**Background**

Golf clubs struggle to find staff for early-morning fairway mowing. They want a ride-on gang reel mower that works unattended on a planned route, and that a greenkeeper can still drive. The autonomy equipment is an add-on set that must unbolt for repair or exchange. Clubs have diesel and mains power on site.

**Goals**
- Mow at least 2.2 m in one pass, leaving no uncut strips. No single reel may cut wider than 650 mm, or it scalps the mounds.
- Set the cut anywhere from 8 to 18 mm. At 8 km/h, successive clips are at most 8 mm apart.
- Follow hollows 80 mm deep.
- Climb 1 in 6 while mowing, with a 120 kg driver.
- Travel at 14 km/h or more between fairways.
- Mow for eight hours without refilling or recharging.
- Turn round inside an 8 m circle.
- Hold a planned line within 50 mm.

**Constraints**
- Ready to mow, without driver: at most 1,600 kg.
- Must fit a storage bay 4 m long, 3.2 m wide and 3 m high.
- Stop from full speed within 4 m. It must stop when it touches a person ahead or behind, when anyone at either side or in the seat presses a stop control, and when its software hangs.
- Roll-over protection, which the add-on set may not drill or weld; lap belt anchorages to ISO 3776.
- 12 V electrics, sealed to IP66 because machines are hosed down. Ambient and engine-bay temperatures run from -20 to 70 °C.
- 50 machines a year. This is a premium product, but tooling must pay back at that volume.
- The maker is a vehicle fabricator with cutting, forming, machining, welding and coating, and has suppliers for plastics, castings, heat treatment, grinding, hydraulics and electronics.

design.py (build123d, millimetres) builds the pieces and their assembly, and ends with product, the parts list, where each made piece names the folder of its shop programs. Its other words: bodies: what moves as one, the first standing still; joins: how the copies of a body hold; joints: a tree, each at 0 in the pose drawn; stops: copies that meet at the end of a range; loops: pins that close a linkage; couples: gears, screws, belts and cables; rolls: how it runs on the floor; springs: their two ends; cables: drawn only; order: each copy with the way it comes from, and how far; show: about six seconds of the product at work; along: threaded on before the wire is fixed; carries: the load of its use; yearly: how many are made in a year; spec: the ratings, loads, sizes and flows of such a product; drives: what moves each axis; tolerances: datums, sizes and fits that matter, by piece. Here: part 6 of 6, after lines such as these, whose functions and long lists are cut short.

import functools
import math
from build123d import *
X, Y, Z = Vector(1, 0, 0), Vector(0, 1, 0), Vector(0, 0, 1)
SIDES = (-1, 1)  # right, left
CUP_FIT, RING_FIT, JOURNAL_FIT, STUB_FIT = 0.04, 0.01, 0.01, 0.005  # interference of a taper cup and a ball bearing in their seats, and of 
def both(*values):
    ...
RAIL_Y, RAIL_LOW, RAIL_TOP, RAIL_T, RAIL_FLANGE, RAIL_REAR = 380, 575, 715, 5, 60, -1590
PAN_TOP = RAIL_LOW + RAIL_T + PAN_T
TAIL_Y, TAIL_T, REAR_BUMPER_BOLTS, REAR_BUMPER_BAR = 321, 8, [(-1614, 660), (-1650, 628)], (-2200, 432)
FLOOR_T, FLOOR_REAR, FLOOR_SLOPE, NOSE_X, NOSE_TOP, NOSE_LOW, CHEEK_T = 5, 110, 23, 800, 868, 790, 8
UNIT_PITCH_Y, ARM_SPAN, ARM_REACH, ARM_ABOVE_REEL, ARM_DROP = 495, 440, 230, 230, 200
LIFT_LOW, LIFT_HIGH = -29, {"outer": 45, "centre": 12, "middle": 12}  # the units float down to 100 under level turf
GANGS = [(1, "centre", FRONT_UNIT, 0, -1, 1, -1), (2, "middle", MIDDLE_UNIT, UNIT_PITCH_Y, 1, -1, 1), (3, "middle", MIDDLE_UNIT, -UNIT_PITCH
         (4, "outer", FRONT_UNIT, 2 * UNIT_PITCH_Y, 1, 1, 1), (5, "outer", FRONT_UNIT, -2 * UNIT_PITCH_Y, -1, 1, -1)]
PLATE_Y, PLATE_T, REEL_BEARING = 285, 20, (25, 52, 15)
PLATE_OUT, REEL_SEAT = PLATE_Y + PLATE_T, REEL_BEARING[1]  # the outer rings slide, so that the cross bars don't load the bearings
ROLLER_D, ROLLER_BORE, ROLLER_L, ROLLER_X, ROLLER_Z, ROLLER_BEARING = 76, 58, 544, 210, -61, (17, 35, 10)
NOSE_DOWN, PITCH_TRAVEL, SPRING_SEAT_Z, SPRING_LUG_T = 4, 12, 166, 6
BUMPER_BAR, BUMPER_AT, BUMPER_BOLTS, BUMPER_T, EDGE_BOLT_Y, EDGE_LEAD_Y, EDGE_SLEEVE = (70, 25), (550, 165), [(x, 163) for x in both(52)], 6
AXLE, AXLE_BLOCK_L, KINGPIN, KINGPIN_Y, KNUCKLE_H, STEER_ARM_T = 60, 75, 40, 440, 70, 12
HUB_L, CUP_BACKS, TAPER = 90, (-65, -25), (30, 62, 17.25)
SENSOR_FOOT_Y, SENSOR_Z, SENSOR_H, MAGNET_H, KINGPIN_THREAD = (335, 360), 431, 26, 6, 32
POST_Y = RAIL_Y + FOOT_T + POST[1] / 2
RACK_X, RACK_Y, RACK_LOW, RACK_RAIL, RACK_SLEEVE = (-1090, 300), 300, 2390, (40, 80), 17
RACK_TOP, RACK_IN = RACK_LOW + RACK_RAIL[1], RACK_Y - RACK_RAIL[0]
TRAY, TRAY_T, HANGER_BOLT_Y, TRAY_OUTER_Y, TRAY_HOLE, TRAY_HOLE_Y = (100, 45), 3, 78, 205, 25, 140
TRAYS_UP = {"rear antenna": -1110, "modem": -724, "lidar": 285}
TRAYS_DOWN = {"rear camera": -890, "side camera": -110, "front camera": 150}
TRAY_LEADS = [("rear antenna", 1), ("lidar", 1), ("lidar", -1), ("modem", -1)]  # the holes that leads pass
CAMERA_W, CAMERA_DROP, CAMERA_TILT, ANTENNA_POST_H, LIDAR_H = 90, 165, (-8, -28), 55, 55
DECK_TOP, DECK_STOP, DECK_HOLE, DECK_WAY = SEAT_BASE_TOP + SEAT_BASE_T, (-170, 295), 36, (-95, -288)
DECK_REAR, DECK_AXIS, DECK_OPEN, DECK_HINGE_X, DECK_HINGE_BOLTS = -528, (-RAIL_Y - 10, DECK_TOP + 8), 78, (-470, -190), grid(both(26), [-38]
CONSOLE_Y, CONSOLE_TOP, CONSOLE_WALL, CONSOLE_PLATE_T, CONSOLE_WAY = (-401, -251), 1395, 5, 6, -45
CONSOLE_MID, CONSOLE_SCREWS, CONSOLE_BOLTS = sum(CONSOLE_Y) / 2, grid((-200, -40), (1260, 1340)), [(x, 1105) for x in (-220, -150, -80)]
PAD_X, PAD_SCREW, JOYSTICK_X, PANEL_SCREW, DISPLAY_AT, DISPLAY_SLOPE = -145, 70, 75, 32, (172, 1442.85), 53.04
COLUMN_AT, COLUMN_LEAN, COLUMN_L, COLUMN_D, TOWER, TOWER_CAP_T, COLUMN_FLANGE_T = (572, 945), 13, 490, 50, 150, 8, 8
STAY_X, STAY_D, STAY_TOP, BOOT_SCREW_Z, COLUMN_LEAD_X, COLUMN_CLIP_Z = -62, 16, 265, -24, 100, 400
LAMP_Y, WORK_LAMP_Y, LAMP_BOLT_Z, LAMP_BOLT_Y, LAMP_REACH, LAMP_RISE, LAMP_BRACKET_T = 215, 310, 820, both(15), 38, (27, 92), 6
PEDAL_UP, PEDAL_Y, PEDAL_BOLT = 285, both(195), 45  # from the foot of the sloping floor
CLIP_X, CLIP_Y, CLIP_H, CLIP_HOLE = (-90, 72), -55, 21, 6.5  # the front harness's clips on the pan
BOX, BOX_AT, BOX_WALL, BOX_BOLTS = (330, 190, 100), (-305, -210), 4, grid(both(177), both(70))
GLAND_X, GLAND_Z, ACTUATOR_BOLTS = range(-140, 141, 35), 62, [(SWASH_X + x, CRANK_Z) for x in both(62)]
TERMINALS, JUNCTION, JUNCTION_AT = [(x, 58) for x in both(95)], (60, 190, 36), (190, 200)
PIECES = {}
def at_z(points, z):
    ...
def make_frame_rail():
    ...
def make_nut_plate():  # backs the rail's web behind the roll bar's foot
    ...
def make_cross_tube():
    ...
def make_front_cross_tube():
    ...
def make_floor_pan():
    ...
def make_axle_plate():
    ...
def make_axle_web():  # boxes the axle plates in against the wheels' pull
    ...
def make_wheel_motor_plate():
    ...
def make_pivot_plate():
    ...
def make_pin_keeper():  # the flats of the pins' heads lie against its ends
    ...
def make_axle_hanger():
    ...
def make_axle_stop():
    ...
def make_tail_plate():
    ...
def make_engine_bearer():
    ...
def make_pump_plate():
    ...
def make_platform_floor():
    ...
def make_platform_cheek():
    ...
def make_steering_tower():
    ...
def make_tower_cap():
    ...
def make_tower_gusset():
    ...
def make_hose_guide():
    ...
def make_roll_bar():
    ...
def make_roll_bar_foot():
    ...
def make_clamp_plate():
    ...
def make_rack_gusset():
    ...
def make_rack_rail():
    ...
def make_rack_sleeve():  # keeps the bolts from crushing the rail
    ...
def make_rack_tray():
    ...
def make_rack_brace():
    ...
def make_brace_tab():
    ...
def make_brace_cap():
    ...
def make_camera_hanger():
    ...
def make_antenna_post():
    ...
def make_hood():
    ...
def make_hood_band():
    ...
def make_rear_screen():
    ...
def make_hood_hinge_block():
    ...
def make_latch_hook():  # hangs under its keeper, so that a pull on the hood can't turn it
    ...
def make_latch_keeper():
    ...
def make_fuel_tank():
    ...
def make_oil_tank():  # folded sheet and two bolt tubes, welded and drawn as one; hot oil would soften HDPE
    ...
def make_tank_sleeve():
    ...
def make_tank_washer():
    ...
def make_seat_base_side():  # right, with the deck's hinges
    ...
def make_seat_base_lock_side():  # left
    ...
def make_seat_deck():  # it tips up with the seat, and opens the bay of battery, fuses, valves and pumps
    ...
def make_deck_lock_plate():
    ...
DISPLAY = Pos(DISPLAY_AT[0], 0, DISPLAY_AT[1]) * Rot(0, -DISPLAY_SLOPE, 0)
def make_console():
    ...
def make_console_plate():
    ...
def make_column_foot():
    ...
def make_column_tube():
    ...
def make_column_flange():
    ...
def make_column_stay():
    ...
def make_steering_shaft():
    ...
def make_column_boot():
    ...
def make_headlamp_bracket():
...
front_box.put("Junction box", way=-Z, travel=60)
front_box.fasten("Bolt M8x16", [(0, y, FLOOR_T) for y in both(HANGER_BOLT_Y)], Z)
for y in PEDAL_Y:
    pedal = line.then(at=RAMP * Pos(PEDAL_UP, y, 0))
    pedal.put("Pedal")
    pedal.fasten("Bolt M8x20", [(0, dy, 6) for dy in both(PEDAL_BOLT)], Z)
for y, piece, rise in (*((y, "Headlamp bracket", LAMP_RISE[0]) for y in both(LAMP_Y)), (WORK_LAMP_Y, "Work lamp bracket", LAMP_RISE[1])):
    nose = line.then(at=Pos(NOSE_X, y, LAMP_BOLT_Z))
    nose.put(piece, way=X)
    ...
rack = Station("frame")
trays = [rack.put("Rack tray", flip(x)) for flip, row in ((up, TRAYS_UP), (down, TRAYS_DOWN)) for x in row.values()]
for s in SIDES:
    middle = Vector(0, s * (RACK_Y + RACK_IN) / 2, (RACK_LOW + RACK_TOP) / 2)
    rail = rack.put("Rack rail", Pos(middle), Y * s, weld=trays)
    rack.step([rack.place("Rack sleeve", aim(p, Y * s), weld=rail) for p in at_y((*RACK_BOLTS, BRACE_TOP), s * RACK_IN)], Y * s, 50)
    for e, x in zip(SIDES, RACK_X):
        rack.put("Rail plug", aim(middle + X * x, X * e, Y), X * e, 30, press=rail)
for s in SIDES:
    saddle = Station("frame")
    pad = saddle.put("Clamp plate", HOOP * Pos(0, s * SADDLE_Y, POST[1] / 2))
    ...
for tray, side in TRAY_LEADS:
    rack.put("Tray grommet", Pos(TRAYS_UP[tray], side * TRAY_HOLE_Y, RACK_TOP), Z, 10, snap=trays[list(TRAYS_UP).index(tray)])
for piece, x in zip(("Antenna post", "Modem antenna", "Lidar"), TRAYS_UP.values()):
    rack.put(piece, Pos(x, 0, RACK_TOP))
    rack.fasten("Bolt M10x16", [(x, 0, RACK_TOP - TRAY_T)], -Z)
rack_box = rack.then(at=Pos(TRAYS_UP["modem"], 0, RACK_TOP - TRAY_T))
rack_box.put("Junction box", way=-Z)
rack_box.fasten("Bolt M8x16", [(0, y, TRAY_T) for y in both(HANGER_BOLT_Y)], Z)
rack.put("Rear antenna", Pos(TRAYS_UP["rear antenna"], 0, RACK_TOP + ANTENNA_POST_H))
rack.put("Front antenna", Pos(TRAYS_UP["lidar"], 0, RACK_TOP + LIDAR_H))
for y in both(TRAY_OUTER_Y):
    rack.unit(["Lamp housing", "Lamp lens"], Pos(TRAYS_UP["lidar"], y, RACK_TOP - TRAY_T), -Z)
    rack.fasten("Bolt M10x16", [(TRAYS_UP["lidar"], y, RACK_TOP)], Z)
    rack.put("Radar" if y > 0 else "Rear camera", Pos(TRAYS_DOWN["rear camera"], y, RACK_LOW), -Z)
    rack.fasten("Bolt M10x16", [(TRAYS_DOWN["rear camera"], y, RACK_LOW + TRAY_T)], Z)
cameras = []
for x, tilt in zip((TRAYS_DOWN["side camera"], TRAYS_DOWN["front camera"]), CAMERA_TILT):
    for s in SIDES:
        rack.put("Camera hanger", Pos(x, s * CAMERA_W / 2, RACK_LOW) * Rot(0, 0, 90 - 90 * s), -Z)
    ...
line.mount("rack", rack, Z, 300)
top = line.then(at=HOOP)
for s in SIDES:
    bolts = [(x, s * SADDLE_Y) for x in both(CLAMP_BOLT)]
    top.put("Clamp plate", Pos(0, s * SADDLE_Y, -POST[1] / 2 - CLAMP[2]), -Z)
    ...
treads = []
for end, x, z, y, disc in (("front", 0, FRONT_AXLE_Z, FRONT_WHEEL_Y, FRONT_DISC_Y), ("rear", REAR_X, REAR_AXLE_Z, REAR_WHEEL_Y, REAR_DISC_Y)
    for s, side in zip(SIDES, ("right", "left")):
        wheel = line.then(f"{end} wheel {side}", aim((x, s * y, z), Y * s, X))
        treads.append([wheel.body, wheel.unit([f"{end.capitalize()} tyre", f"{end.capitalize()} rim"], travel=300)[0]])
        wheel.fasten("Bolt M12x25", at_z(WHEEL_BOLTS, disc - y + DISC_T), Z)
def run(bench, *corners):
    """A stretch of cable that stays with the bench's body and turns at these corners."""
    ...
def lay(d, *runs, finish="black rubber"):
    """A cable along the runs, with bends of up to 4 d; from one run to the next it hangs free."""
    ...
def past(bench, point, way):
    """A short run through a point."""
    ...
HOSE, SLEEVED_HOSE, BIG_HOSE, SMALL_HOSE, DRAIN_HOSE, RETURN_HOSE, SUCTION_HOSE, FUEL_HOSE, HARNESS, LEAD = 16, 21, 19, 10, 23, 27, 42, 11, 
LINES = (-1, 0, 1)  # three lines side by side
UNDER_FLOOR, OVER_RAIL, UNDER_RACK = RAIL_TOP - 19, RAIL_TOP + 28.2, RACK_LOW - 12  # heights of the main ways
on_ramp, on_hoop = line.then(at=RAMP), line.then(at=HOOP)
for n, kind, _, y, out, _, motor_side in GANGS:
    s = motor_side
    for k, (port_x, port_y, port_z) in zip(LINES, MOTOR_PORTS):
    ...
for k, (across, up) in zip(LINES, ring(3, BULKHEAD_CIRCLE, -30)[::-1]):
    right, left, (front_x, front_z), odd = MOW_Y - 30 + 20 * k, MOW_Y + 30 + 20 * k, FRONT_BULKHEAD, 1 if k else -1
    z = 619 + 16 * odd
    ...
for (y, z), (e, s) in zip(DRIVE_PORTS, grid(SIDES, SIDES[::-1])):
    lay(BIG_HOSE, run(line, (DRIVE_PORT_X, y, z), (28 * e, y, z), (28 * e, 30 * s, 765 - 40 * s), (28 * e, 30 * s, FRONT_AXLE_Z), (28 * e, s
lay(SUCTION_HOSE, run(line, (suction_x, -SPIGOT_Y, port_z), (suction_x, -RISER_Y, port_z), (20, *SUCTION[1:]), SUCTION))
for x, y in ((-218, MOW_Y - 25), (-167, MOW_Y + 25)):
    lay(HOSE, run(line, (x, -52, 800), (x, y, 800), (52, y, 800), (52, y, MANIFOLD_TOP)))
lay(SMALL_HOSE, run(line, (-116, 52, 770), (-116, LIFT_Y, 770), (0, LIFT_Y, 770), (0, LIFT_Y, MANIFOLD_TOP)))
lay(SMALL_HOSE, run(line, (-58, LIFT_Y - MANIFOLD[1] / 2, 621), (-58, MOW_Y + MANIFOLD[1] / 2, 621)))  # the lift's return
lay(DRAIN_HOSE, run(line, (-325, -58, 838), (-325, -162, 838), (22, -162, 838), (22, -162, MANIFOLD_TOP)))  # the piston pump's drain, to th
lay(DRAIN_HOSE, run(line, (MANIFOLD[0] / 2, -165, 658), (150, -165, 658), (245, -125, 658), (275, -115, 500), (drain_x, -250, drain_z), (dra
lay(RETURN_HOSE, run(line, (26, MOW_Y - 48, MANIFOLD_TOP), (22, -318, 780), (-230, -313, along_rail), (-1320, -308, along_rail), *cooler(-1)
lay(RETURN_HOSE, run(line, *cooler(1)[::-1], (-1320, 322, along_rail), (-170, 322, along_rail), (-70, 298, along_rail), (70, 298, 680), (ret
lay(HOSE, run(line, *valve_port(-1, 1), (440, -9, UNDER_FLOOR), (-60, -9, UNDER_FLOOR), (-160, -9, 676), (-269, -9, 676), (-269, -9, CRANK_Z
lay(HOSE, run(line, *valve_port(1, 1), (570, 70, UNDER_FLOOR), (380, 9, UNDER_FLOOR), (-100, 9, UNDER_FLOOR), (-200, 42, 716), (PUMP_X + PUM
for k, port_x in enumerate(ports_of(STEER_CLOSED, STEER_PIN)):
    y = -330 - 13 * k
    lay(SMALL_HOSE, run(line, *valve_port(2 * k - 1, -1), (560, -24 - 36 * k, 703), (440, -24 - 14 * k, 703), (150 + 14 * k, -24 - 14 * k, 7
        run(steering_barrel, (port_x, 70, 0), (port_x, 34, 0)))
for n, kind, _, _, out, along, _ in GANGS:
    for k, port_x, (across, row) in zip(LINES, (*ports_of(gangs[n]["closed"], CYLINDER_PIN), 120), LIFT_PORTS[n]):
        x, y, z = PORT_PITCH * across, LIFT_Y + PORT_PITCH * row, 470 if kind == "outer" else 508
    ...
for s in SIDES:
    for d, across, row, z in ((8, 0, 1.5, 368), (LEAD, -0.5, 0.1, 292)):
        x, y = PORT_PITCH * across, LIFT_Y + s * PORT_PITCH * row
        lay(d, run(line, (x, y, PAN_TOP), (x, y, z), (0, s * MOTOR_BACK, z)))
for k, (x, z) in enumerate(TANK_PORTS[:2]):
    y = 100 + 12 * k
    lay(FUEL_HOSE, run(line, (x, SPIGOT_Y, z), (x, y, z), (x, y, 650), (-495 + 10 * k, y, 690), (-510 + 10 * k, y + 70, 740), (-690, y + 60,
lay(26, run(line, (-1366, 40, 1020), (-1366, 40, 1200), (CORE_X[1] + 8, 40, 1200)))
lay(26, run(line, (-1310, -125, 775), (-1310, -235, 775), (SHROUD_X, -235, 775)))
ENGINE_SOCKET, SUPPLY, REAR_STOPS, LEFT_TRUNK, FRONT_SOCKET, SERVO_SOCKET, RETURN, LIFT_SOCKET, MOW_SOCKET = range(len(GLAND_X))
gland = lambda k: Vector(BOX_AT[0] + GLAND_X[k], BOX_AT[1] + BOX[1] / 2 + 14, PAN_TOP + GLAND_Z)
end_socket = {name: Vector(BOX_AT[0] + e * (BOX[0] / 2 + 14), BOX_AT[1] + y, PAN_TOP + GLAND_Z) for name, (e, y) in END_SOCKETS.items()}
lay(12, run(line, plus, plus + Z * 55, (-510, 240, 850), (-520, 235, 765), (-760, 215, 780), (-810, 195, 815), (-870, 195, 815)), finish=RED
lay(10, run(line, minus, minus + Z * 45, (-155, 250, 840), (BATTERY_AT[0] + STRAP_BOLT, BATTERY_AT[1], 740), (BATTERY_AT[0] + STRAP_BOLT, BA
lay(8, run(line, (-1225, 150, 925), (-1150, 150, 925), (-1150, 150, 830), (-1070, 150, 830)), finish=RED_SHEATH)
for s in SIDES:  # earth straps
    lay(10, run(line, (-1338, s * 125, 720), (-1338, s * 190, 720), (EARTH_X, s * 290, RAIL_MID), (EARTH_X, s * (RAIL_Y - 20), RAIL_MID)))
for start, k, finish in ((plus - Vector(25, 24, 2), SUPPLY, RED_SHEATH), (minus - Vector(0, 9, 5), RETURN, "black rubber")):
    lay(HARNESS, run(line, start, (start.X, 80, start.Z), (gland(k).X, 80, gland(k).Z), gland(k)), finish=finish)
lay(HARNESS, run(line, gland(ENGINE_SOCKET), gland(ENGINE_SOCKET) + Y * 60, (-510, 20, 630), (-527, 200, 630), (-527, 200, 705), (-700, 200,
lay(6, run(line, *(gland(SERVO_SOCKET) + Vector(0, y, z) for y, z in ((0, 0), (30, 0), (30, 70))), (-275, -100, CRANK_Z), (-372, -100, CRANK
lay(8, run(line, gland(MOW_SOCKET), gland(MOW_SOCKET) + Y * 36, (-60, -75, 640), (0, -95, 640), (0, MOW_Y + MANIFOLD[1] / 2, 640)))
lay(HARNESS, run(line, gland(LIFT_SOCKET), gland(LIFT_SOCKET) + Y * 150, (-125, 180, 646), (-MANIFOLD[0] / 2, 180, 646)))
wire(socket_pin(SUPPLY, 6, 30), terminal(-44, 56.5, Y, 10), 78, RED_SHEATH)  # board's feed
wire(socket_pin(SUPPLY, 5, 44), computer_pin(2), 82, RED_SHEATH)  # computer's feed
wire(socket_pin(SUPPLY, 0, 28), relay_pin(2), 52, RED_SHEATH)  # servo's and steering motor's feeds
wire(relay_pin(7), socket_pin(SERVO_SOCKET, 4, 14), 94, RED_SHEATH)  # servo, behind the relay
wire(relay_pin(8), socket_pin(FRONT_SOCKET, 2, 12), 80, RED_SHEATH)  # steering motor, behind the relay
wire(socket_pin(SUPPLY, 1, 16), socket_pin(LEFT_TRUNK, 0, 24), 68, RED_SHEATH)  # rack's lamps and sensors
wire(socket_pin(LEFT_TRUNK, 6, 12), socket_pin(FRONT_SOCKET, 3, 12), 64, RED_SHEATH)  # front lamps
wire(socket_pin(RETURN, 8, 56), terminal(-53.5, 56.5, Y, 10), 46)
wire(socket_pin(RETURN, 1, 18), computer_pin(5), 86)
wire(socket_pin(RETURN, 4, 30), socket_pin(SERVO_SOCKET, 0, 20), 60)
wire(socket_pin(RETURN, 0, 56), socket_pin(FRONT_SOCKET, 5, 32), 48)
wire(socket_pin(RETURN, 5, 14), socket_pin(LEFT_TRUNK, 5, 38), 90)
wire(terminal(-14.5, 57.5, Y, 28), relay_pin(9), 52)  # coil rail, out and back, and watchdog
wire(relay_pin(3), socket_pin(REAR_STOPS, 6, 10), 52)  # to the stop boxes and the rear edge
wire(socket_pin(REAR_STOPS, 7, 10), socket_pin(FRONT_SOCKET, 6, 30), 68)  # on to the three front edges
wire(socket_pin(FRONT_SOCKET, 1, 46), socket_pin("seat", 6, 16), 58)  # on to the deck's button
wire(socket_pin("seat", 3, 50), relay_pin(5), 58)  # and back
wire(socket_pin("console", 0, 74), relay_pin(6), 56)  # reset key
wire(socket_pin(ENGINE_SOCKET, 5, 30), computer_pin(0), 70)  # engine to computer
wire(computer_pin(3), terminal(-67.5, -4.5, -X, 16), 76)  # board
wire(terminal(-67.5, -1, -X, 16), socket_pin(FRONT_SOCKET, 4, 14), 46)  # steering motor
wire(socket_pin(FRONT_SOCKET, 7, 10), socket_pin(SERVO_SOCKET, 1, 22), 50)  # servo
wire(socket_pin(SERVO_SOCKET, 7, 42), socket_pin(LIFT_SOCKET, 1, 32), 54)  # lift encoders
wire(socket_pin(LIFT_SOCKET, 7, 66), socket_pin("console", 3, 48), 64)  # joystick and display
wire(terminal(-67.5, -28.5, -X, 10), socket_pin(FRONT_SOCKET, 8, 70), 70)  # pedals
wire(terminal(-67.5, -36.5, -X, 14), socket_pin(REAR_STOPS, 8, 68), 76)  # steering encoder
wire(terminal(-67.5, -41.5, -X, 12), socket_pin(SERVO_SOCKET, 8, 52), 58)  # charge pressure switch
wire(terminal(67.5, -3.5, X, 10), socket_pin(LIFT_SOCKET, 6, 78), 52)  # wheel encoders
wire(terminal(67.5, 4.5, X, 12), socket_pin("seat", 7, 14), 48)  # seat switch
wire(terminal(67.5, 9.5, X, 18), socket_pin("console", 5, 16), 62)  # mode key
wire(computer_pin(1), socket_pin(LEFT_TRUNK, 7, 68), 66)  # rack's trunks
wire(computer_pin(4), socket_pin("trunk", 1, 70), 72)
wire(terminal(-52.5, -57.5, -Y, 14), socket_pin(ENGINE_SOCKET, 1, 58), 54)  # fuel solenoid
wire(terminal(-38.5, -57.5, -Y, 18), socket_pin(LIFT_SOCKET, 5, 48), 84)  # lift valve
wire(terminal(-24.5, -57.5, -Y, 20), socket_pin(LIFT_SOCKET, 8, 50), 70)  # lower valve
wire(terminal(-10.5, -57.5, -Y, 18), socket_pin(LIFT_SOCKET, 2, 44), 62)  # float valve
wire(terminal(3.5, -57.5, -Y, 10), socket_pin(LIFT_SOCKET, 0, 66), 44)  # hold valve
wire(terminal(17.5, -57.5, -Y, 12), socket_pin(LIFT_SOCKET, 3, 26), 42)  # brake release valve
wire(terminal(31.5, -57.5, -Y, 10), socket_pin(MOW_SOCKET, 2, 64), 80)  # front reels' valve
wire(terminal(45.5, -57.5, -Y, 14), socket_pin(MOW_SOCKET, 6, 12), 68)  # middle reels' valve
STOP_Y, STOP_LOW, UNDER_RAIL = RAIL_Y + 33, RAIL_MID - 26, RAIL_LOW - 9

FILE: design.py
STOP_FEED_X, STOP_LINK_X = -1480, -1500  # sockets of the feed, and of the lead from box to box
lay(7, run(line, gland(REAR_STOPS), gland(REAR_STOPS) + Y * 130, (-500, 60, 612), (-500, 240, 612), (-500, 250, 700), (-590, 275, 715), (-660, 346, 728), (-730, 346, OVER_RAIL - 1.5), (-1340, 346, OVER_RAIL - 1.5), (-1410, 295, 735), (-1420, 295, UNDER_RAIL), (STOP_FEED_X, STOP_Y, UNDER_RAIL), (STOP_FEED_X, STOP_Y, STOP_LOW)))
lay(7, run(line, (STOP_LINK_X, STOP_Y, STOP_LOW), (STOP_LINK_X, STOP_Y, UNDER_RAIL), (-1445, 0, UNDER_RAIL), (STOP_LINK_X, -STOP_Y, UNDER_RAIL), (STOP_LINK_X, -STOP_Y, STOP_LOW)))
lay(6, run(line, (-1570, -STOP_Y, STOP_LOW), (-1570, -STOP_Y, UNDER_RAIL), (-1590, -EDGE_LEAD_Y, UNDER_RAIL), (-1800, -EDGE_LEAD_Y, REAR_BUMPER_BAR[1]), (REAR_BUMPER_BAR[0] - BUMPER_BAR[0] / 2 + EDGE_SLEEVE, -EDGE_LEAD_Y, REAR_BUMPER_BAR[1])))
lay(LEAD, run(line, (-1560, STOP_Y, STOP_LOW), (-1560, STOP_Y, 590)), past(line, (-1630, RAIL_Y - 30, 500), (0, 0, -1)), run(axle, *at_z([(-45, KINGPIN_Y - 25), (-45, KINGPIN_Y), (-20, KINGPIN_Y)], SENSOR_Z - 14)))

# Console, seat switch and the deck's stop button: their leads hang in a loop along the deck's hinge line
way_x, way_y = DECK_WAY
display = Pos(0, CONSOLE_MID, 0) * DISPLAY


def to_hinge(socket, k, dz=0):
    """From an end socket to the lane k beside the hinges."""
    start, x, y = end_socket[socket] + Z * dz, way_x + 13 * k - 4, way_y + 2
    return run(line, start, (x, start.Y, start.Z), (x, y, 700), (x, y, 785 + 13 * k), (-400, y, 785 + 13 * k), (-400, -352, 830 + 10 * k), (-340, -352, 830 + 10 * k), (-310, -345, 815 + 10 * k))


lay(8, to_hinge("console", 0), run(on_deck, (way_x, way_y - 5, 866), (way_x, way_y - 5, 950), (CONSOLE_WAY, CONSOLE_MID, 1100), (CONSOLE_WAY, CONSOLE_MID, 1270), (JOYSTICK_X - 5, CONSOLE_MID, 1300), (JOYSTICK_X - 5, CONSOLE_MID, CONSOLE_TOP)))
lay(6, run(on_deck, (JOYSTICK_X + 5, CONSOLE_MID, CONSOLE_TOP), (JOYSTICK_X + 5, CONSOLE_MID, 1330), (190, CONSOLE_MID, 1330), *((display * Pos(0, 0, z)).position for z in (-60, 0))))
lay(LEAD, to_hinge("seat", 1, 4), run(on_deck, (way_x - 6, way_y + 6, 866), (way_x - 6, way_y + 6, 960), (-180, -205, 1030), (-180, -205, DECK_TOP + 210)))
lay(6, to_hinge("seat", 2, -4), run(on_deck, (DECK_STOP[0], -270, 863), (DECK_STOP[0], DECK_STOP[1] - 11, 863)))

# Front harness: junction box, pedals, lamps, steering motor and the three front edges
outlet = lambda box, x, y, out=30: [box.point((x, y, -JUNCTION[2] - z)) for z in (0, out)]
lay(HARNESS, run(line, gland(FRONT_SOCKET), gland(FRONT_SOCKET) + Y * 46, *((x, y, PAN_TOP + CLIP_H) for x, y in ((-220, CLIP_Y), (92, CLIP_Y), (290, 0), (362, 50))), (384, 120, UNDER_FLOOR - 10), (540, 126, UNDER_FLOOR - 14), (580, 130, UNDER_FLOOR + 12), front_box.point((-18, -70, -JUNCTION[2]))))
for k, y in enumerate(PEDAL_Y):
    lay(LEAD, run(line, *outlet(front_box, 18, -80 + 75 * k), *([(690, 130, 745)] if y < 0 else []), *(on_ramp.point((PEDAL_UP, y, z)) for z in (-70, 0))))
    lay(LEAD, run(line, *outlet(front_box, 18, -55 + 75 * k), (760, both(LAMP_Y)[k], 755), (NOSE_X + LAMP_REACH - 18, both(LAMP_Y)[k], 755)))
lay(LEAD, run(line, *outlet(front_box, 18, 75), (790, 330, 725), (880, 385, 740), (935, 410, 860), *(work_lamp.point((0, 115, z)) for z in (-20, 8))))
lay(8, run(line, *outlet(front_box, 0, -85, 36), *(column.point((COLUMN_LEAD_X, 0, z)) for z in (-190, 110)), column.point((34, 0, 200)), column.point((34, 0, COLUMN_CLIP_Z + 25)), column.point((62, 0, 455)), column.point((62, 0, COLUMN_L))))
for k, n in zip(LINES, (5, 1, 4)):
    y, (x, z) = EDGE_LEAD_Y * (-k or 1), BUMPER_AT
    lay(6, run(line, *outlet(front_box, -10, 20 + 30 * k, 50), *([(720, 300 * k, 640), (840, 400 * k, 540)] if k else [(760, 270, 700), (880, 280, 640)])), run(gangs[n]["carrier"], (170, y, z + 60), (230, y, z), (x + BUMPER_BAR[0] / 2 - EDGE_SLEEVE, y, z)))

# Rack: a trunk up each post, looped past its clamp, and a lead to each sensor
way_x, behind_deck = BOX_AT[0] - BOX[0] / 2 - 42, DECK_REAR - 12  # the deck tips up clear of them

for s in SIDES:
    way_y = s * 285
    start = [end_socket["trunk"], (way_x - 8, end_socket["trunk"].Y, PAN_TOP + GLAND_Z), (way_x - 8, way_y, 705)] if s < 0 else [gland(LEFT_TRUNK), gland(LEFT_TRUNK) + Y * 80, (-385, -12, 665), (way_x, -12, 665), (way_x, way_y, 665)]
    climb = [on_hoop.point((x, s * y, z)) for x, y, z in ((-48, POST_Y, -500), (-135, POST_Y, -470), (-135, POST_Y, -320), (-48, POST_Y, -290), (-48, POST_Y - 10, -110))]
    lay(HARNESS, run(line, *start, (way_x, way_y, 760), (behind_deck, way_y, 820), (behind_deck, way_y, 915), (behind_deck, s * 375, 940), (behind_deck, s * 455, 950), (-655, s * 455, 985), (-690, s * POST_Y, 1110), (-786, s * POST_Y, 1488), *climb, (-640, s * 130, 2360), *outlet(rack_box, 0, s * 30, 60)[::-1]))
lay(LEAD, run(on_hoop, (-48, 5 - POST_Y, -530), (-48, 100 - POST_Y, -530), (-48, 250, -640), (-48, POST_Y - 60, -570), (-48, POST_Y - 5, -570)))  # it hangs between the trunks
sockets = [(60, RACK_TOP + ANTENNA_POST_H + 4.2), (85, RACK_TOP + LIDAR_H + 11), (-50, RACK_TOP + 25), (-53, RACK_TOP + 22)]
for k, ((tray, side), (end_y, end_z)) in enumerate(zip(TRAY_LEADS, sockets)):
    x, y = TRAYS_UP[tray], side * TRAY_HOLE_Y
    lane = [] if tray == "modem" else [(TRAYS_UP["modem"] + math.copysign(90, x + 700), y, UNDER_RACK)]
    last = [(x, y, RACK_TOP + 24), (x, end_y, RACK_TOP + 24), (x, end_y, end_z)] if y > 0 else [(x, y, end_z), (x, end_y, end_z)]
    lay(LEAD, run(line, *outlet(rack_box, (-18, 18, 18, 0)[k], math.copysign(85, y), 53), *lane, (x, y, UNDER_RACK), *last))
for k, camera in zip(SIDES, cameras):
    lay(6, run(line, *outlet(rack_box, 20, 8 * k, 53), *(camera.point((0, 8 * k, z)) for z in (160, 48))))
for s in SIDES:
    x = TRAYS_DOWN["rear camera"]
    lay(LEAD, run(line, *outlet(rack_box, -18, s * 60, 70), (x, s * 110, RACK_LOW - 75), (x, s * (TRAY_OUTER_Y - 35 + 5 * s), RACK_LOW - 75)))
    lay(LEAD, run(line, *outlet(rack_box, 18, s * 60, 53), (-560, s * 110, UNDER_RACK), (190, s * 110, UNDER_RACK), (230, s * TRAY_OUTER_Y, UNDER_RACK), (TRAYS_UP["lidar"] - 18, s * TRAY_OUTER_Y, UNDER_RACK)))


def copies(piece, shape):
    return [at * shape for at in places[piece]]


if __name__ == "__main__":
    assembly = Compound(children=[
        *copies("Frame rail", make_frame_rail()),  # Frame rail
        *copies("Nut plate", make_nut_plate()),  # Nut plate
        *copies("Cross tube", make_cross_tube()),  # Cross tube
        *copies("Front cross tube", make_front_cross_tube()),  # Front cross tube
        *copies("Floor pan", make_floor_pan()),  # Floor pan
        *copies("Axle plate", make_axle_plate()),  # Axle plate
        *copies("Axle web", make_axle_web()),  # Axle web
        *copies("Wheel motor plate", make_wheel_motor_plate()),  # Wheel motor plate
        *copies("Pivot plate", make_pivot_plate()),  # Pivot plate
        *copies("Pin keeper", make_pin_keeper()),  # Pin keeper
        *copies("Axle hanger", make_axle_hanger()),  # Axle hanger
        *copies("Axle stop", make_axle_stop()),  # Axle stop
        *copies("Tail plate", make_tail_plate()),  # Tail plate
        *copies("Engine bearer", make_engine_bearer()),  # Engine bearer
        *copies("Pump plate", make_pump_plate()),  # Pump plate
        *copies("Platform floor", make_platform_floor()),  # Platform floor
        *copies("Platform cheek", make_platform_cheek()),  # Platform cheek
        *copies("Steering tower", make_steering_tower()),  # Steering tower
        *copies("Tower cap", make_tower_cap()),  # Tower cap
        *copies("Tower gusset", make_tower_gusset()),  # Tower gusset
        *copies("Hose guide", make_hose_guide()),  # Hose guide
        *copies("Roll bar", make_roll_bar()),  # Roll bar
        *copies("Roll bar foot", make_roll_bar_foot()),  # Roll bar foot
        *copies("Clamp plate", make_clamp_plate()),  # Clamp plate
        *copies("Rack gusset", make_rack_gusset()),  # Rack gusset
        *copies("Rack rail", make_rack_rail()),  # Rack rail
        *copies("Rack sleeve", make_rack_sleeve()),  # Rack sleeve
        *copies("Rack tray", make_rack_tray()),  # Rack tray
        *copies("Rack brace", make_rack_brace()),  # Rack brace
        *copies("Brace tab", make_brace_tab()),  # Brace tab
        *copies("Brace cap", make_brace_cap()),  # Brace cap
        *copies("Camera hanger", make_camera_hanger()),  # Camera hanger
        *copies("Antenna post", make_antenna_post()),  # Antenna post
        *copies("Hood", make_hood()),  # Hood
        *copies("Hood band", make_hood_band()),  # Hood band
        *copies("Rear screen", make_rear_screen()),  # Rear screen
        *copies("Hood hinge block", make_hood_hinge_block()),  # Hood hinge block
        *copies("Latch hook", make_latch_hook()),  # Latch hook
        *copies("Latch keeper", make_latch_keeper()),  # Latch keeper
        *copies("Fuel tank", make_fuel_tank()),  # Fuel tank
        *copies("Oil tank", make_oil_tank()),  # Oil tank
        *copies("Tank sleeve", make_tank_sleeve()),  # Tank sleeve
        *copies("Tank washer", make_tank_washer()),  # Tank washer
        *copies("Seat base side", make_seat_base_side()),  # Seat base side
        *copies("Seat base lock side", make_seat_base_lock_side()),  # Seat base lock side
        *copies("Seat deck", make_seat_deck()),  # Seat deck
        *copies("Deck lock plate", make_deck_lock_plate()),  # Deck lock plate
        *copies("Console", make_console()),  # Console
        *copies("Console plate", make_console_plate()),  # Console plate
        *copies("Column foot", make_column_foot()),  # Column foot
        *copies("Column tube", make_column_tube()),  # Column tube
        *copies("Column flange", make_column_flange()),  # Column flange
        *copies("Column stay", make_column_stay()),  # Column stay
        *copies("Steering shaft", make_steering_shaft()),  # Steering shaft
        *copies("Column boot", make_column_boot()),  # Column boot
        *copies("Headlamp bracket", make_headlamp_bracket()),  # Headlamp bracket
        *copies("Work lamp bracket", make_work_lamp_bracket()),  # Work lamp bracket
        *copies("Front hub", make_front_hub()),  # Front hub
        *copies("Rear hub", make_rear_hub()),  # Rear hub
        *copies("Hub spacer", make_hub_spacer()),  # Hub spacer
        *copies("Axle beam", make_axle_beam()),  # Axle beam
        *copies("Axle block", make_axle_block()),  # Axle block
        *copies("Cylinder post", make_cylinder_post()),  # Cylinder post
        *copies("Cylinder lug", make_cylinder_lug()),  # Cylinder lug
        *copies("Knuckle", make_knuckle()),  # Knuckle
        *copies("Steering arm", make_steering_arm()),  # Steering arm
        *copies("Kingpin", make_kingpin()),  # Kingpin
        *copies("Stub axle", make_stub_axle()),  # Stub axle
        *copies("Axle pin", make_axle_pin()),  # Axle pin
        *copies("Steering pin", make_steering_pin()),  # Steering pin
        *copies("Tie rod", make_tie_rod()),  # Tie rod
        *copies("Sensor bracket", make_sensor_bracket()),  # Sensor bracket
        *copies("Drive tube", make_drive_tube()),  # Drive tube
        *copies("Drive flange", make_drive_flange()),  # Drive flange
        *copies("Pump hub", make_pump_hub()),  # Pump hub
        *copies("Heat shield", make_heat_shield()),  # Heat shield
        *copies("Fan guard", make_fan_guard()),  # Fan guard
        *copies("Battery tray", make_battery_tray()),  # Battery tray
        *copies("Battery strap", make_battery_strap()),  # Battery strap
        *copies("Controller board", make_controller_board()),  # Controller board
        *copies("Lift arm", make_lift_arm()),  # Lift arm
        *copies("Pivot block", make_pivot_block()),  # Pivot block
        *copies("Roll block", make_roll_block()),  # Roll block
        *copies("Lift lug", make_lift_lug()),  # Lift lug
        *copies("Pivot pin", make_pivot_pin()),  # Pivot pin
        *copies("Anchor pin", make_anchor_pin()),  # Anchor pin
        *copies("Fork pin", make_fork_pin()),  # Fork pin
        *copies("Roll spindle", make_roll_spindle()),  # Roll spindle
        *copies("Yaw post", make_yaw_post()),  # Yaw post
        *copies("Carrier tube", make_carrier_tube()),  # Carrier tube
        *copies("Carrier plate", make_carrier_plate()),  # Carrier plate
        *copies("Yaw finger", make_yaw_finger()),  # Yaw finger
        *copies("Yaw fork", make_yaw_fork()),  # Yaw fork
        *copies("Spring lug", make_spring_lug()),  # Spring lug
        *copies("Hanger bush", make_hanger_bush()),  # Hanger bush
        *copies("Turf spring", make_turf_spring()),  # Turf spring
        *copies("Knife spring", make_knife_spring()),  # Knife spring
        *copies("Front bumper arm", make_front_bumper_arm()),  # Front bumper arm
        *copies("Rear bumper arm", make_rear_bumper_arm()),  # Rear bumper arm
        *copies("Bumper bar", make_bumper_bar()),  # Bumper bar
        *copies("Reel blade", make_reel_blade()),  # Reel blade
        *copies("Reel spider", make_reel_spider()),  # Reel spider
        *copies("Reel tube", make_reel_tube()),  # Reel tube
        *copies("Reel journal", make_reel_journal()),  # Reel journal
        *copies("Side plate", make_side_plate()),  # Side plate
        *copies("Cross bar", make_cross_bar()),  # Cross bar
        *copies("Grass shield", make_grass_shield()),  # Grass shield
        *copies("Bedbar", make_bedbar()),  # Bedbar
        *copies("Bedbar arm", make_bedbar_arm()),  # Bedbar arm
        *copies("Adjuster bar", make_adjuster_bar()),  # Adjuster bar
        *copies("Bedknife", make_bedknife()),  # Bedknife
        *copies("Roller bracket", make_roller_bracket()),  # Roller bracket
        *copies("Mirrored roller bracket", make_mirrored_roller_bracket()),  # Mirrored roller bracket
        *copies("Front roller", make_front_roller()),  # Front roller
        *copies("Rear roller", make_rear_roller()),  # Rear roller
        *copies("Roller cap", make_roller_cap()),  # Roller cap
        *copies("Roller stub", make_roller_stub()),  # Roller stub
        *copies("Counterweight", make_counterweight()),  # Counterweight
        *copies("Motor adapter", make_motor_adapter()),  # Motor adapter
        *copies("Front tyre", make_front_tyre()),  # Front tyre
        *copies("Front rim", make_front_rim()),  # Front rim
        *copies("Rear tyre", make_rear_tyre()),  # Rear tyre
        *copies("Rear rim", make_rear_rim()),  # Rear rim
        *copies("Wheel motor", make_wheel_motor()),  # Wheel motor
        *copies("Wheel motor shaft", make_wheel_motor_shaft()),  # Wheel motor shaft
        *copies("Hub nut", make_hub_nut()),  # Hub nut
        *copies("Hub washer", make_hub_washer()),  # Hub washer
        *copies("Reel bearing inner ring", make_reel_bearing_inner_ring()),  # Reel bearing inner ring
        *copies("Reel bearing outer ring", make_reel_bearing_outer_ring()),  # Reel bearing outer ring
        *copies("Wave washer", make_wave_washer()),  # Wave washer
        *copies("Roller bearing inner ring", make_roller_bearing_inner_ring()),  # Roller bearing inner ring
        *copies("Roller bearing outer ring", make_roller_bearing_outer_ring()),  # Roller bearing outer ring
        *copies("Hub bearing outer ring", make_hub_bearing_outer_ring()),  # Hub bearing outer ring
        *copies("Hub bearing inner ring", make_hub_bearing_inner_ring()),  # Hub bearing inner ring
        *copies("Hub seal", make_hub_seal()),  # Hub seal
        *copies("Roller seal", make_roller_seal()),  # Roller seal
        *copies("Grease nipple", make_grease_nipple()),  # Grease nipple
        *copies("Dowel sleeve", make_dowel_sleeve()),  # Dowel sleeve
        *copies("Knife adjuster", make_knife_adjuster()),  # Knife adjuster
        *copies("Adjuster detent", make_adjuster_detent()),  # Adjuster detent
        *copies("Hub cap", make_hub_cap()),  # Hub cap
        *copies("Pivot bush", make_pivot_bush()),  # Pivot bush
        *copies("Axle bush", make_axle_bush()),  # Axle bush
        *copies("Rod end body", make_rod_end_body()),  # Rod end body
        *copies("Rod end ball", make_rod_end_ball()),  # Rod end ball
        *copies("Outer lift cylinder barrel", make_outer_lift_cylinder_barrel()),  # Outer lift cylinder barrel
        *copies("Outer lift cylinder rod", make_outer_lift_cylinder_rod()),  # Outer lift cylinder rod
        *copies("Inner lift cylinder barrel", make_inner_lift_cylinder_barrel()),  # Inner lift cylinder barrel
        *copies("Inner lift cylinder rod", make_inner_lift_cylinder_rod()),  # Inner lift cylinder rod
        *copies("Steering cylinder barrel", make_steering_cylinder_barrel()),  # Steering cylinder barrel
        *copies("Steering cylinder rod", make_steering_cylinder_rod()),  # Steering cylinder rod
        *copies("Reel motor", make_reel_motor()),  # Reel motor
        *copies("Reel motor shaft", make_reel_motor_shaft()),  # Reel motor shaft
        *copies("Engine", make_engine()),  # Engine
        *copies("Crankshaft", make_crankshaft()),  # Crankshaft
        *copies("Cooling fan", make_cooling_fan()),  # Cooling fan
        *copies("Alternator rotor", make_alternator_rotor()),  # Alternator rotor
        *copies("Fan belt", make_fan_belt()),  # Fan belt
        *copies("Flexible disc", make_flexible_disc()),  # Flexible disc
        *copies("Engine mount", make_engine_mount()),  # Engine mount
        *copies("Air cleaner", make_air_cleaner()),  # Air cleaner
        *copies("Exhaust filter", make_exhaust_filter()),  # Exhaust filter
        *copies("Radiator", make_radiator()),  # Radiator
        *copies("Oil cooler", make_oil_cooler()),  # Oil cooler
        *copies("Piston pump", make_piston_pump()),  # Piston pump
        *copies("Swash plate trunnion", make_swash_plate_trunnion()),  # Swash plate trunnion
        *copies("Pump shaft", make_pump_shaft()),  # Pump shaft
        *copies("Gear pump", make_gear_pump()),  # Gear pump
        *copies("Pump actuator", make_pump_actuator()),  # Pump actuator
        *copies("Pump actuator shaft", make_pump_actuator_shaft()),  # Pump actuator shaft
        *copies("Mow manifold", make_mow_manifold()),  # Mow manifold
        *copies("Lift manifold", make_lift_manifold()),  # Lift manifold
        *copies("Hose bulkhead", make_hose_bulkhead()),  # Hose bulkhead
        *copies("Series bulkhead", make_series_bulkhead()),  # Series bulkhead
        *copies("Filler cap", make_filler_cap()),  # Filler cap
        *copies("Filler gasket", make_filler_gasket()),  # Filler gasket
        *copies("Fuel spigot", make_fuel_spigot()),  # Fuel spigot
        *copies("Drain spigot", make_drain_spigot()),  # Drain spigot
        *copies("Return spigot", make_return_spigot()),  # Return spigot
        *copies("Suction spigot", make_suction_spigot()),  # Suction spigot
        *copies("Tank drain", make_tank_drain()),  # Tank drain
        *copies("Steel tank drain", make_steel_tank_drain()),  # Steel tank drain
        *copies("Tank cushion", make_tank_cushion()),  # Tank cushion
        *copies("Guide pad", make_guide_pad()),  # Guide pad
        *copies("Harness clip", make_harness_clip()),  # Harness clip
        *copies("Cable tie", make_cable_tie()),  # Cable tie
        *copies("Column clip", make_column_clip()),  # Column clip
        *copies("Rail plug", make_rail_plug()),  # Rail plug
        *copies("Cross tube plug", make_cross_tube_plug()),  # Cross tube plug
        *copies("Arm plug", make_arm_plug()),  # Arm plug
        *copies("Deck grommet", make_deck_grommet()),  # Deck grommet
        *copies("Tray grommet", make_tray_grommet()),  # Tray grommet
        *copies("Rivet nut", make_rivet_nut()),  # Rivet nut
        *copies("Hood buffer", make_hood_buffer()),  # Hood buffer
        *copies("Hood sleeve", make_hood_sleeve()),  # Hood sleeve
        *copies("Deck hinge fixed leaf", make_deck_hinge_fixed_leaf()),  # Deck hinge fixed leaf
        *copies("Deck hinge moving leaf", make_deck_hinge_moving_leaf()),  # Deck hinge moving leaf
        *copies("Deck lock body", make_deck_lock_body()),  # Deck lock body
        *copies("Deck lock pin", make_deck_lock_pin()),  # Deck lock pin
        *copies("Latch barrel", make_latch_barrel()),  # Latch barrel
        *copies("Latch knob", make_latch_knob()),  # Latch knob
        *copies("Battery", make_battery()),  # Battery
        *copies("Power module", make_power_module()),  # Power module
        *copies("Battery pad", make_battery_pad()),  # Battery pad
        *copies("Control box", make_control_box()),  # Control box
        *copies("Control box lid", make_control_box_lid()),  # Control box lid
        *copies("Lid gasket", make_lid_gasket()),  # Lid gasket
        *copies("Light pipe", make_light_pipe()),  # Light pipe
        *copies("Computer", make_computer()),  # Computer
        *copies("Safety relay", make_safety_relay()),  # Safety relay
        *copies("Junction box", make_junction_box()),  # Junction box
        *copies("Stop box", make_stop_box()),  # Stop box
        *copies("Emergency stop button", make_emergency_stop_button()),  # Emergency stop button
        *copies("Panel nut", make_panel_nut()),  # Panel nut
        *copies("Safety edge", make_safety_edge()),  # Safety edge
        *copies("Rear antenna", make_rear_antenna()),  # Rear antenna
        *copies("Front antenna", make_front_antenna()),  # Front antenna
        *copies("Lidar", make_lidar()),  # Lidar
        *copies("Modem antenna", make_modem_antenna()),  # Modem antenna
        *copies("Camera", make_camera()),  # Camera
        *copies("Camera window", make_camera_window()),  # Camera window
        *copies("Rear camera", make_rear_camera()),  # Rear camera
        *copies("Radar", make_radar()),  # Radar
        *copies("Lamp housing", make_lamp_housing()),  # Lamp housing
        *copies("Lamp lens", make_lamp_lens()),  # Lamp lens
        *copies("Work lamp", make_work_lamp()),  # Work lamp
        *copies("Work lamp lens", make_work_lamp_lens()),  # Work lamp lens
        *copies("Steering encoder", make_steering_encoder()),  # Steering encoder
        *copies("Encoder magnet", make_encoder_magnet()),  # Encoder magnet
        *copies("Steering valve", make_steering_valve()),  # Steering valve
        *copies("Steering valve spool", make_steering_valve_spool()),  # Steering valve spool
        *copies("Steering motor", make_steering_motor()),  # Steering motor
        *copies("Steering rotor", make_steering_rotor()),  # Steering rotor
        *copies("Steering wheel", make_steering_wheel()),  # Steering wheel
        *copies("Pedal", make_pedal()),  # Pedal
        *copies("Seat suspension", make_seat_suspension()),  # Seat suspension
        *copies("Seat pan", make_seat_pan()),  # Seat pan
        *copies("Seat cushion", make_seat_cushion()),  # Seat cushion
        *copies("Seat back", make_seat_back()),  # Seat back
        *copies("Seat belt retractor", make_seat_belt_retractor()),  # Seat belt retractor
        *copies("Seat belt buckle", make_seat_belt_buckle()),  # Seat belt buckle
        *copies("Armrest", make_armrest()),  # Armrest
        *copies("Joystick", make_joystick()),  # Joystick
        *copies("Display", make_display()),  # Display
        *copies("Wide washer", make_wide_washer()),  # Wide washer
        *copies("Weld nut", make_weld_nut()),  # Weld nut
        *copies("Bolt M6x12, nylon patch", make_bolt(6, 12)),  # Bolt M6x12, nylon patch
        *copies("Bolt M6x20, nylon patch", make_bolt(6, 20)),  # Bolt M6x20, nylon patch
        *copies("Bolt M6x40, nylon patch", make_bolt(6, 40)),  # Bolt M6x40, nylon patch
        *copies("Bolt M8x16, nylon patch", make_bolt(8, 16)),  # Bolt M8x16, nylon patch
        *copies("Bolt M8x20, nylon patch", make_bolt(8, 20)),  # Bolt M8x20, nylon patch
        *copies("Bolt M8x25, nylon patch", make_bolt(8, 25)),  # Bolt M8x25, nylon patch
        *copies("Cap screw M8x45, nylon patch", make_cap_screw(8, 45)),  # Cap screw M8x45, nylon patch
        *copies("Bolt M10x16, nylon patch", make_bolt(10, 16)),  # Bolt M10x16, nylon patch
        *copies("Bolt M10x20, nylon patch", make_bolt(10, 20)),  # Bolt M10x20, nylon patch
        *copies("Bolt M10x25, nylon patch", make_bolt(10, 25)),  # Bolt M10x25, nylon patch
        *copies("Bolt M10x30, nylon patch", make_bolt(10, 30)),  # Bolt M10x30, nylon patch
        *copies("Bolt M10x35, nylon patch", make_bolt(10, 35)),  # Bolt M10x35, nylon patch
        *copies("Bolt M10x40, nylon patch", make_bolt(10, 40)),  # Bolt M10x40, nylon patch
        *copies("Bolt M10x45, nylon patch", make_bolt(10, 45)),  # Bolt M10x45, nylon patch
        *copies("Bolt M10x60, nylon patch", make_bolt(10, 60)),  # Bolt M10x60, nylon patch
        *copies("Bolt M10x90, nylon patch", make_bolt(10, 90)),  # Bolt M10x90, nylon patch
        *copies("Bolt M10x100, nylon patch", make_bolt(10, 100)),  # Bolt M10x100, nylon patch
        *copies("Bolt M10x150, nylon patch", make_bolt(10, 150)),  # Bolt M10x150, nylon patch
        *copies("Bolt M12x25, nylon patch", make_bolt(12, 25)),  # Bolt M12x25, nylon patch
        *copies("Bolt M12x30, nylon patch", make_bolt(12, 30)),  # Bolt M12x30, nylon patch
        *copies("Bolt M12x35, nylon patch", make_bolt(12, 35)),  # Bolt M12x35, nylon patch
        *copies("Bolt M12x220, nylon patch", make_bolt(12, 220)),  # Bolt M12x220, nylon patch
        *copies("Bolt M16x35, nylon patch", make_bolt(16, 35)),  # Bolt M16x35, nylon patch
        *copies("Bolt M20x65, nylon patch", make_bolt(20, 65)),  # Bolt M20x65, nylon patch
        *copies("Button screw M5x20, nylon patch", make_pan_screw(5, 20)),  # Button screw M5x20, nylon patch
        *copies("Button screw M5x25, nylon patch", make_pan_screw(5, 25)),  # Button screw M5x25, nylon patch
        *copies("Button screw M6x16, nylon patch", make_pan_screw(6, 16)),  # Button screw M6x16, nylon patch
        *copies("Countersunk screw M6x20, nylon patch", make_countersunk_screw(6, 20)),  # Countersunk screw M6x20, nylon patch
        *copies("Lock nut M6", make_lock_nut(6)),  # Lock nut M6
        *copies("Lock nut M8", make_lock_nut(8)),  # Lock nut M8
        *copies("Lock nut M10", make_lock_nut(10)),  # Lock nut M10
        *copies("Lock nut M12", make_lock_nut(12)),  # Lock nut M12
        *copies("Lock nut M20", make_lock_nut(20)),  # Lock nut M20
        *copies("Pan screw M3x8, nylon patch", make_pan_screw(3, 8)),  # Pan screw M3x8, nylon patch
        *copies("Pan screw M4x12, nylon patch", make_pan_screw(4, 12)),  # Pan screw M4x12, nylon patch
        *copies("Pan screw M4x16, nylon patch", make_pan_screw(4, 16)),  # Pan screw M4x16, nylon patch
        *copies("Set screw M6x16, nylon patch", make_set_screw(6, 16)),  # Set screw M6x16, nylon patch
        *copies("Thin nut M20", make_thin_nut(20)),  # Thin nut M20
        *copies("Washer M6", make_washer(6)),  # Washer M6
        *copies("Washer M8", make_washer(8)),  # Washer M8
        *copies("Washer M10", make_washer(10)),  # Washer M10
        *copies("Washer M20", make_washer(20)),  # Washer M20
    ])

MOWING = {n: -math.degrees(math.asin((z - 99) / ARM_SPAN)) for n, _, (_, z), *_ in GANGS}  # arm angles with the rollers on the turf
lowered = {name: value for n, angle in MOWING.items() for name, value in ((f"lift {n}", round(angle, 1)), (f"roll {n}", round(-angle, 1)), (f"pitch {n}", NOSE_DOWN))}
raised = {name: value for n, kind, *_ in GANGS for name, value in ((f"lift {n}", min(LIFT_HIGH[kind], 28)), (f"roll {n}", -min(LIFT_HIGH[kind], 28)), (f"pitch {n}", 0))}
running = lambda turns: {"engine": 540 * turns, **{f"reel {n}": 360 * turns for n in MOWING}}
PASS = 1500
rolled = {f"{end} roller {n}": round(360 * PASS / (math.pi * ROLLER_D)) for n in MOWING for end in ("front", "rear")}

BEARING_SEATS = {"Side plate": [(REEL_SEAT, 0, "H7")], "Roller cap": [(ROLLER_BEARING[1] - RING_FIT, -3, "JS7")], "Rear hub": [(TAPER[1] - CUP_FIT, z, "JS7") for z in (-10, -75)],
                 "Reel journal": [(REEL_BEARING[0] + JOURNAL_FIT, PLATE_Y + 8, "js5")], "Roller stub": [(ROLLER_BEARING[0] + STUB_FIT, -3, "js6")]}  # diameter, height and band

product = {
    "name": "Autonomous retrofit fairway reel mower",
    "yearly": 50,
    "pieces": PIECES,
    "bodies": bodies,
    "joins": joins,
    "joints": joints,
    "stops": stops,
    "loops": loops,
    "couples": [{"follows": joint, "drive": "engine", "between": [engine[1], wheel], "belt": belt} for joint, wheel in zip(("fan", "alternator"), engine[2:])],
    "springs": springs,
    "drives": drives,
    "rolls": {"along": [1, 0, 0], "wheels": treads},
    "cables": cables,
    "order": line.steps,
    "tolerances": {piece: {"general": "ISO 2768-mK", "features": [{"at": [d / 2, 0, z], "size": size, "ra": 0.8} for d, z, size in seats]} for piece, seats in BEARING_SEATS.items()},
    "carries": [{"on": ["Seat cushion-1"], "newtons": 1200}],
    "show": [{"move": {**lowered, **running(1)}, "seconds": 1.5},
             {"move": {"roll": PASS, "swash plate": 12, **rolled, **running(5)}, "seconds": 2, "steady": True},
             {"move": {**raised, "roll": PASS + 500, "steer right": 30, "steering wheel": -630, **running(6)}, "seconds": 1.5},
             {"move": {**dict.fromkeys(raised, 0), "steer right": 0, "steering wheel": 0, "swash plate": 0, **running(7)}, "seconds": 1.2}],
    "spec": {"grams": 1361000, "volts": 12, "ip": 66, "use": "vehicle, outdoor", "celsius": [-20, 70]},  # the mass is an estimate, without 80 kg of fluids; IP66 is that of the electrics alone
}
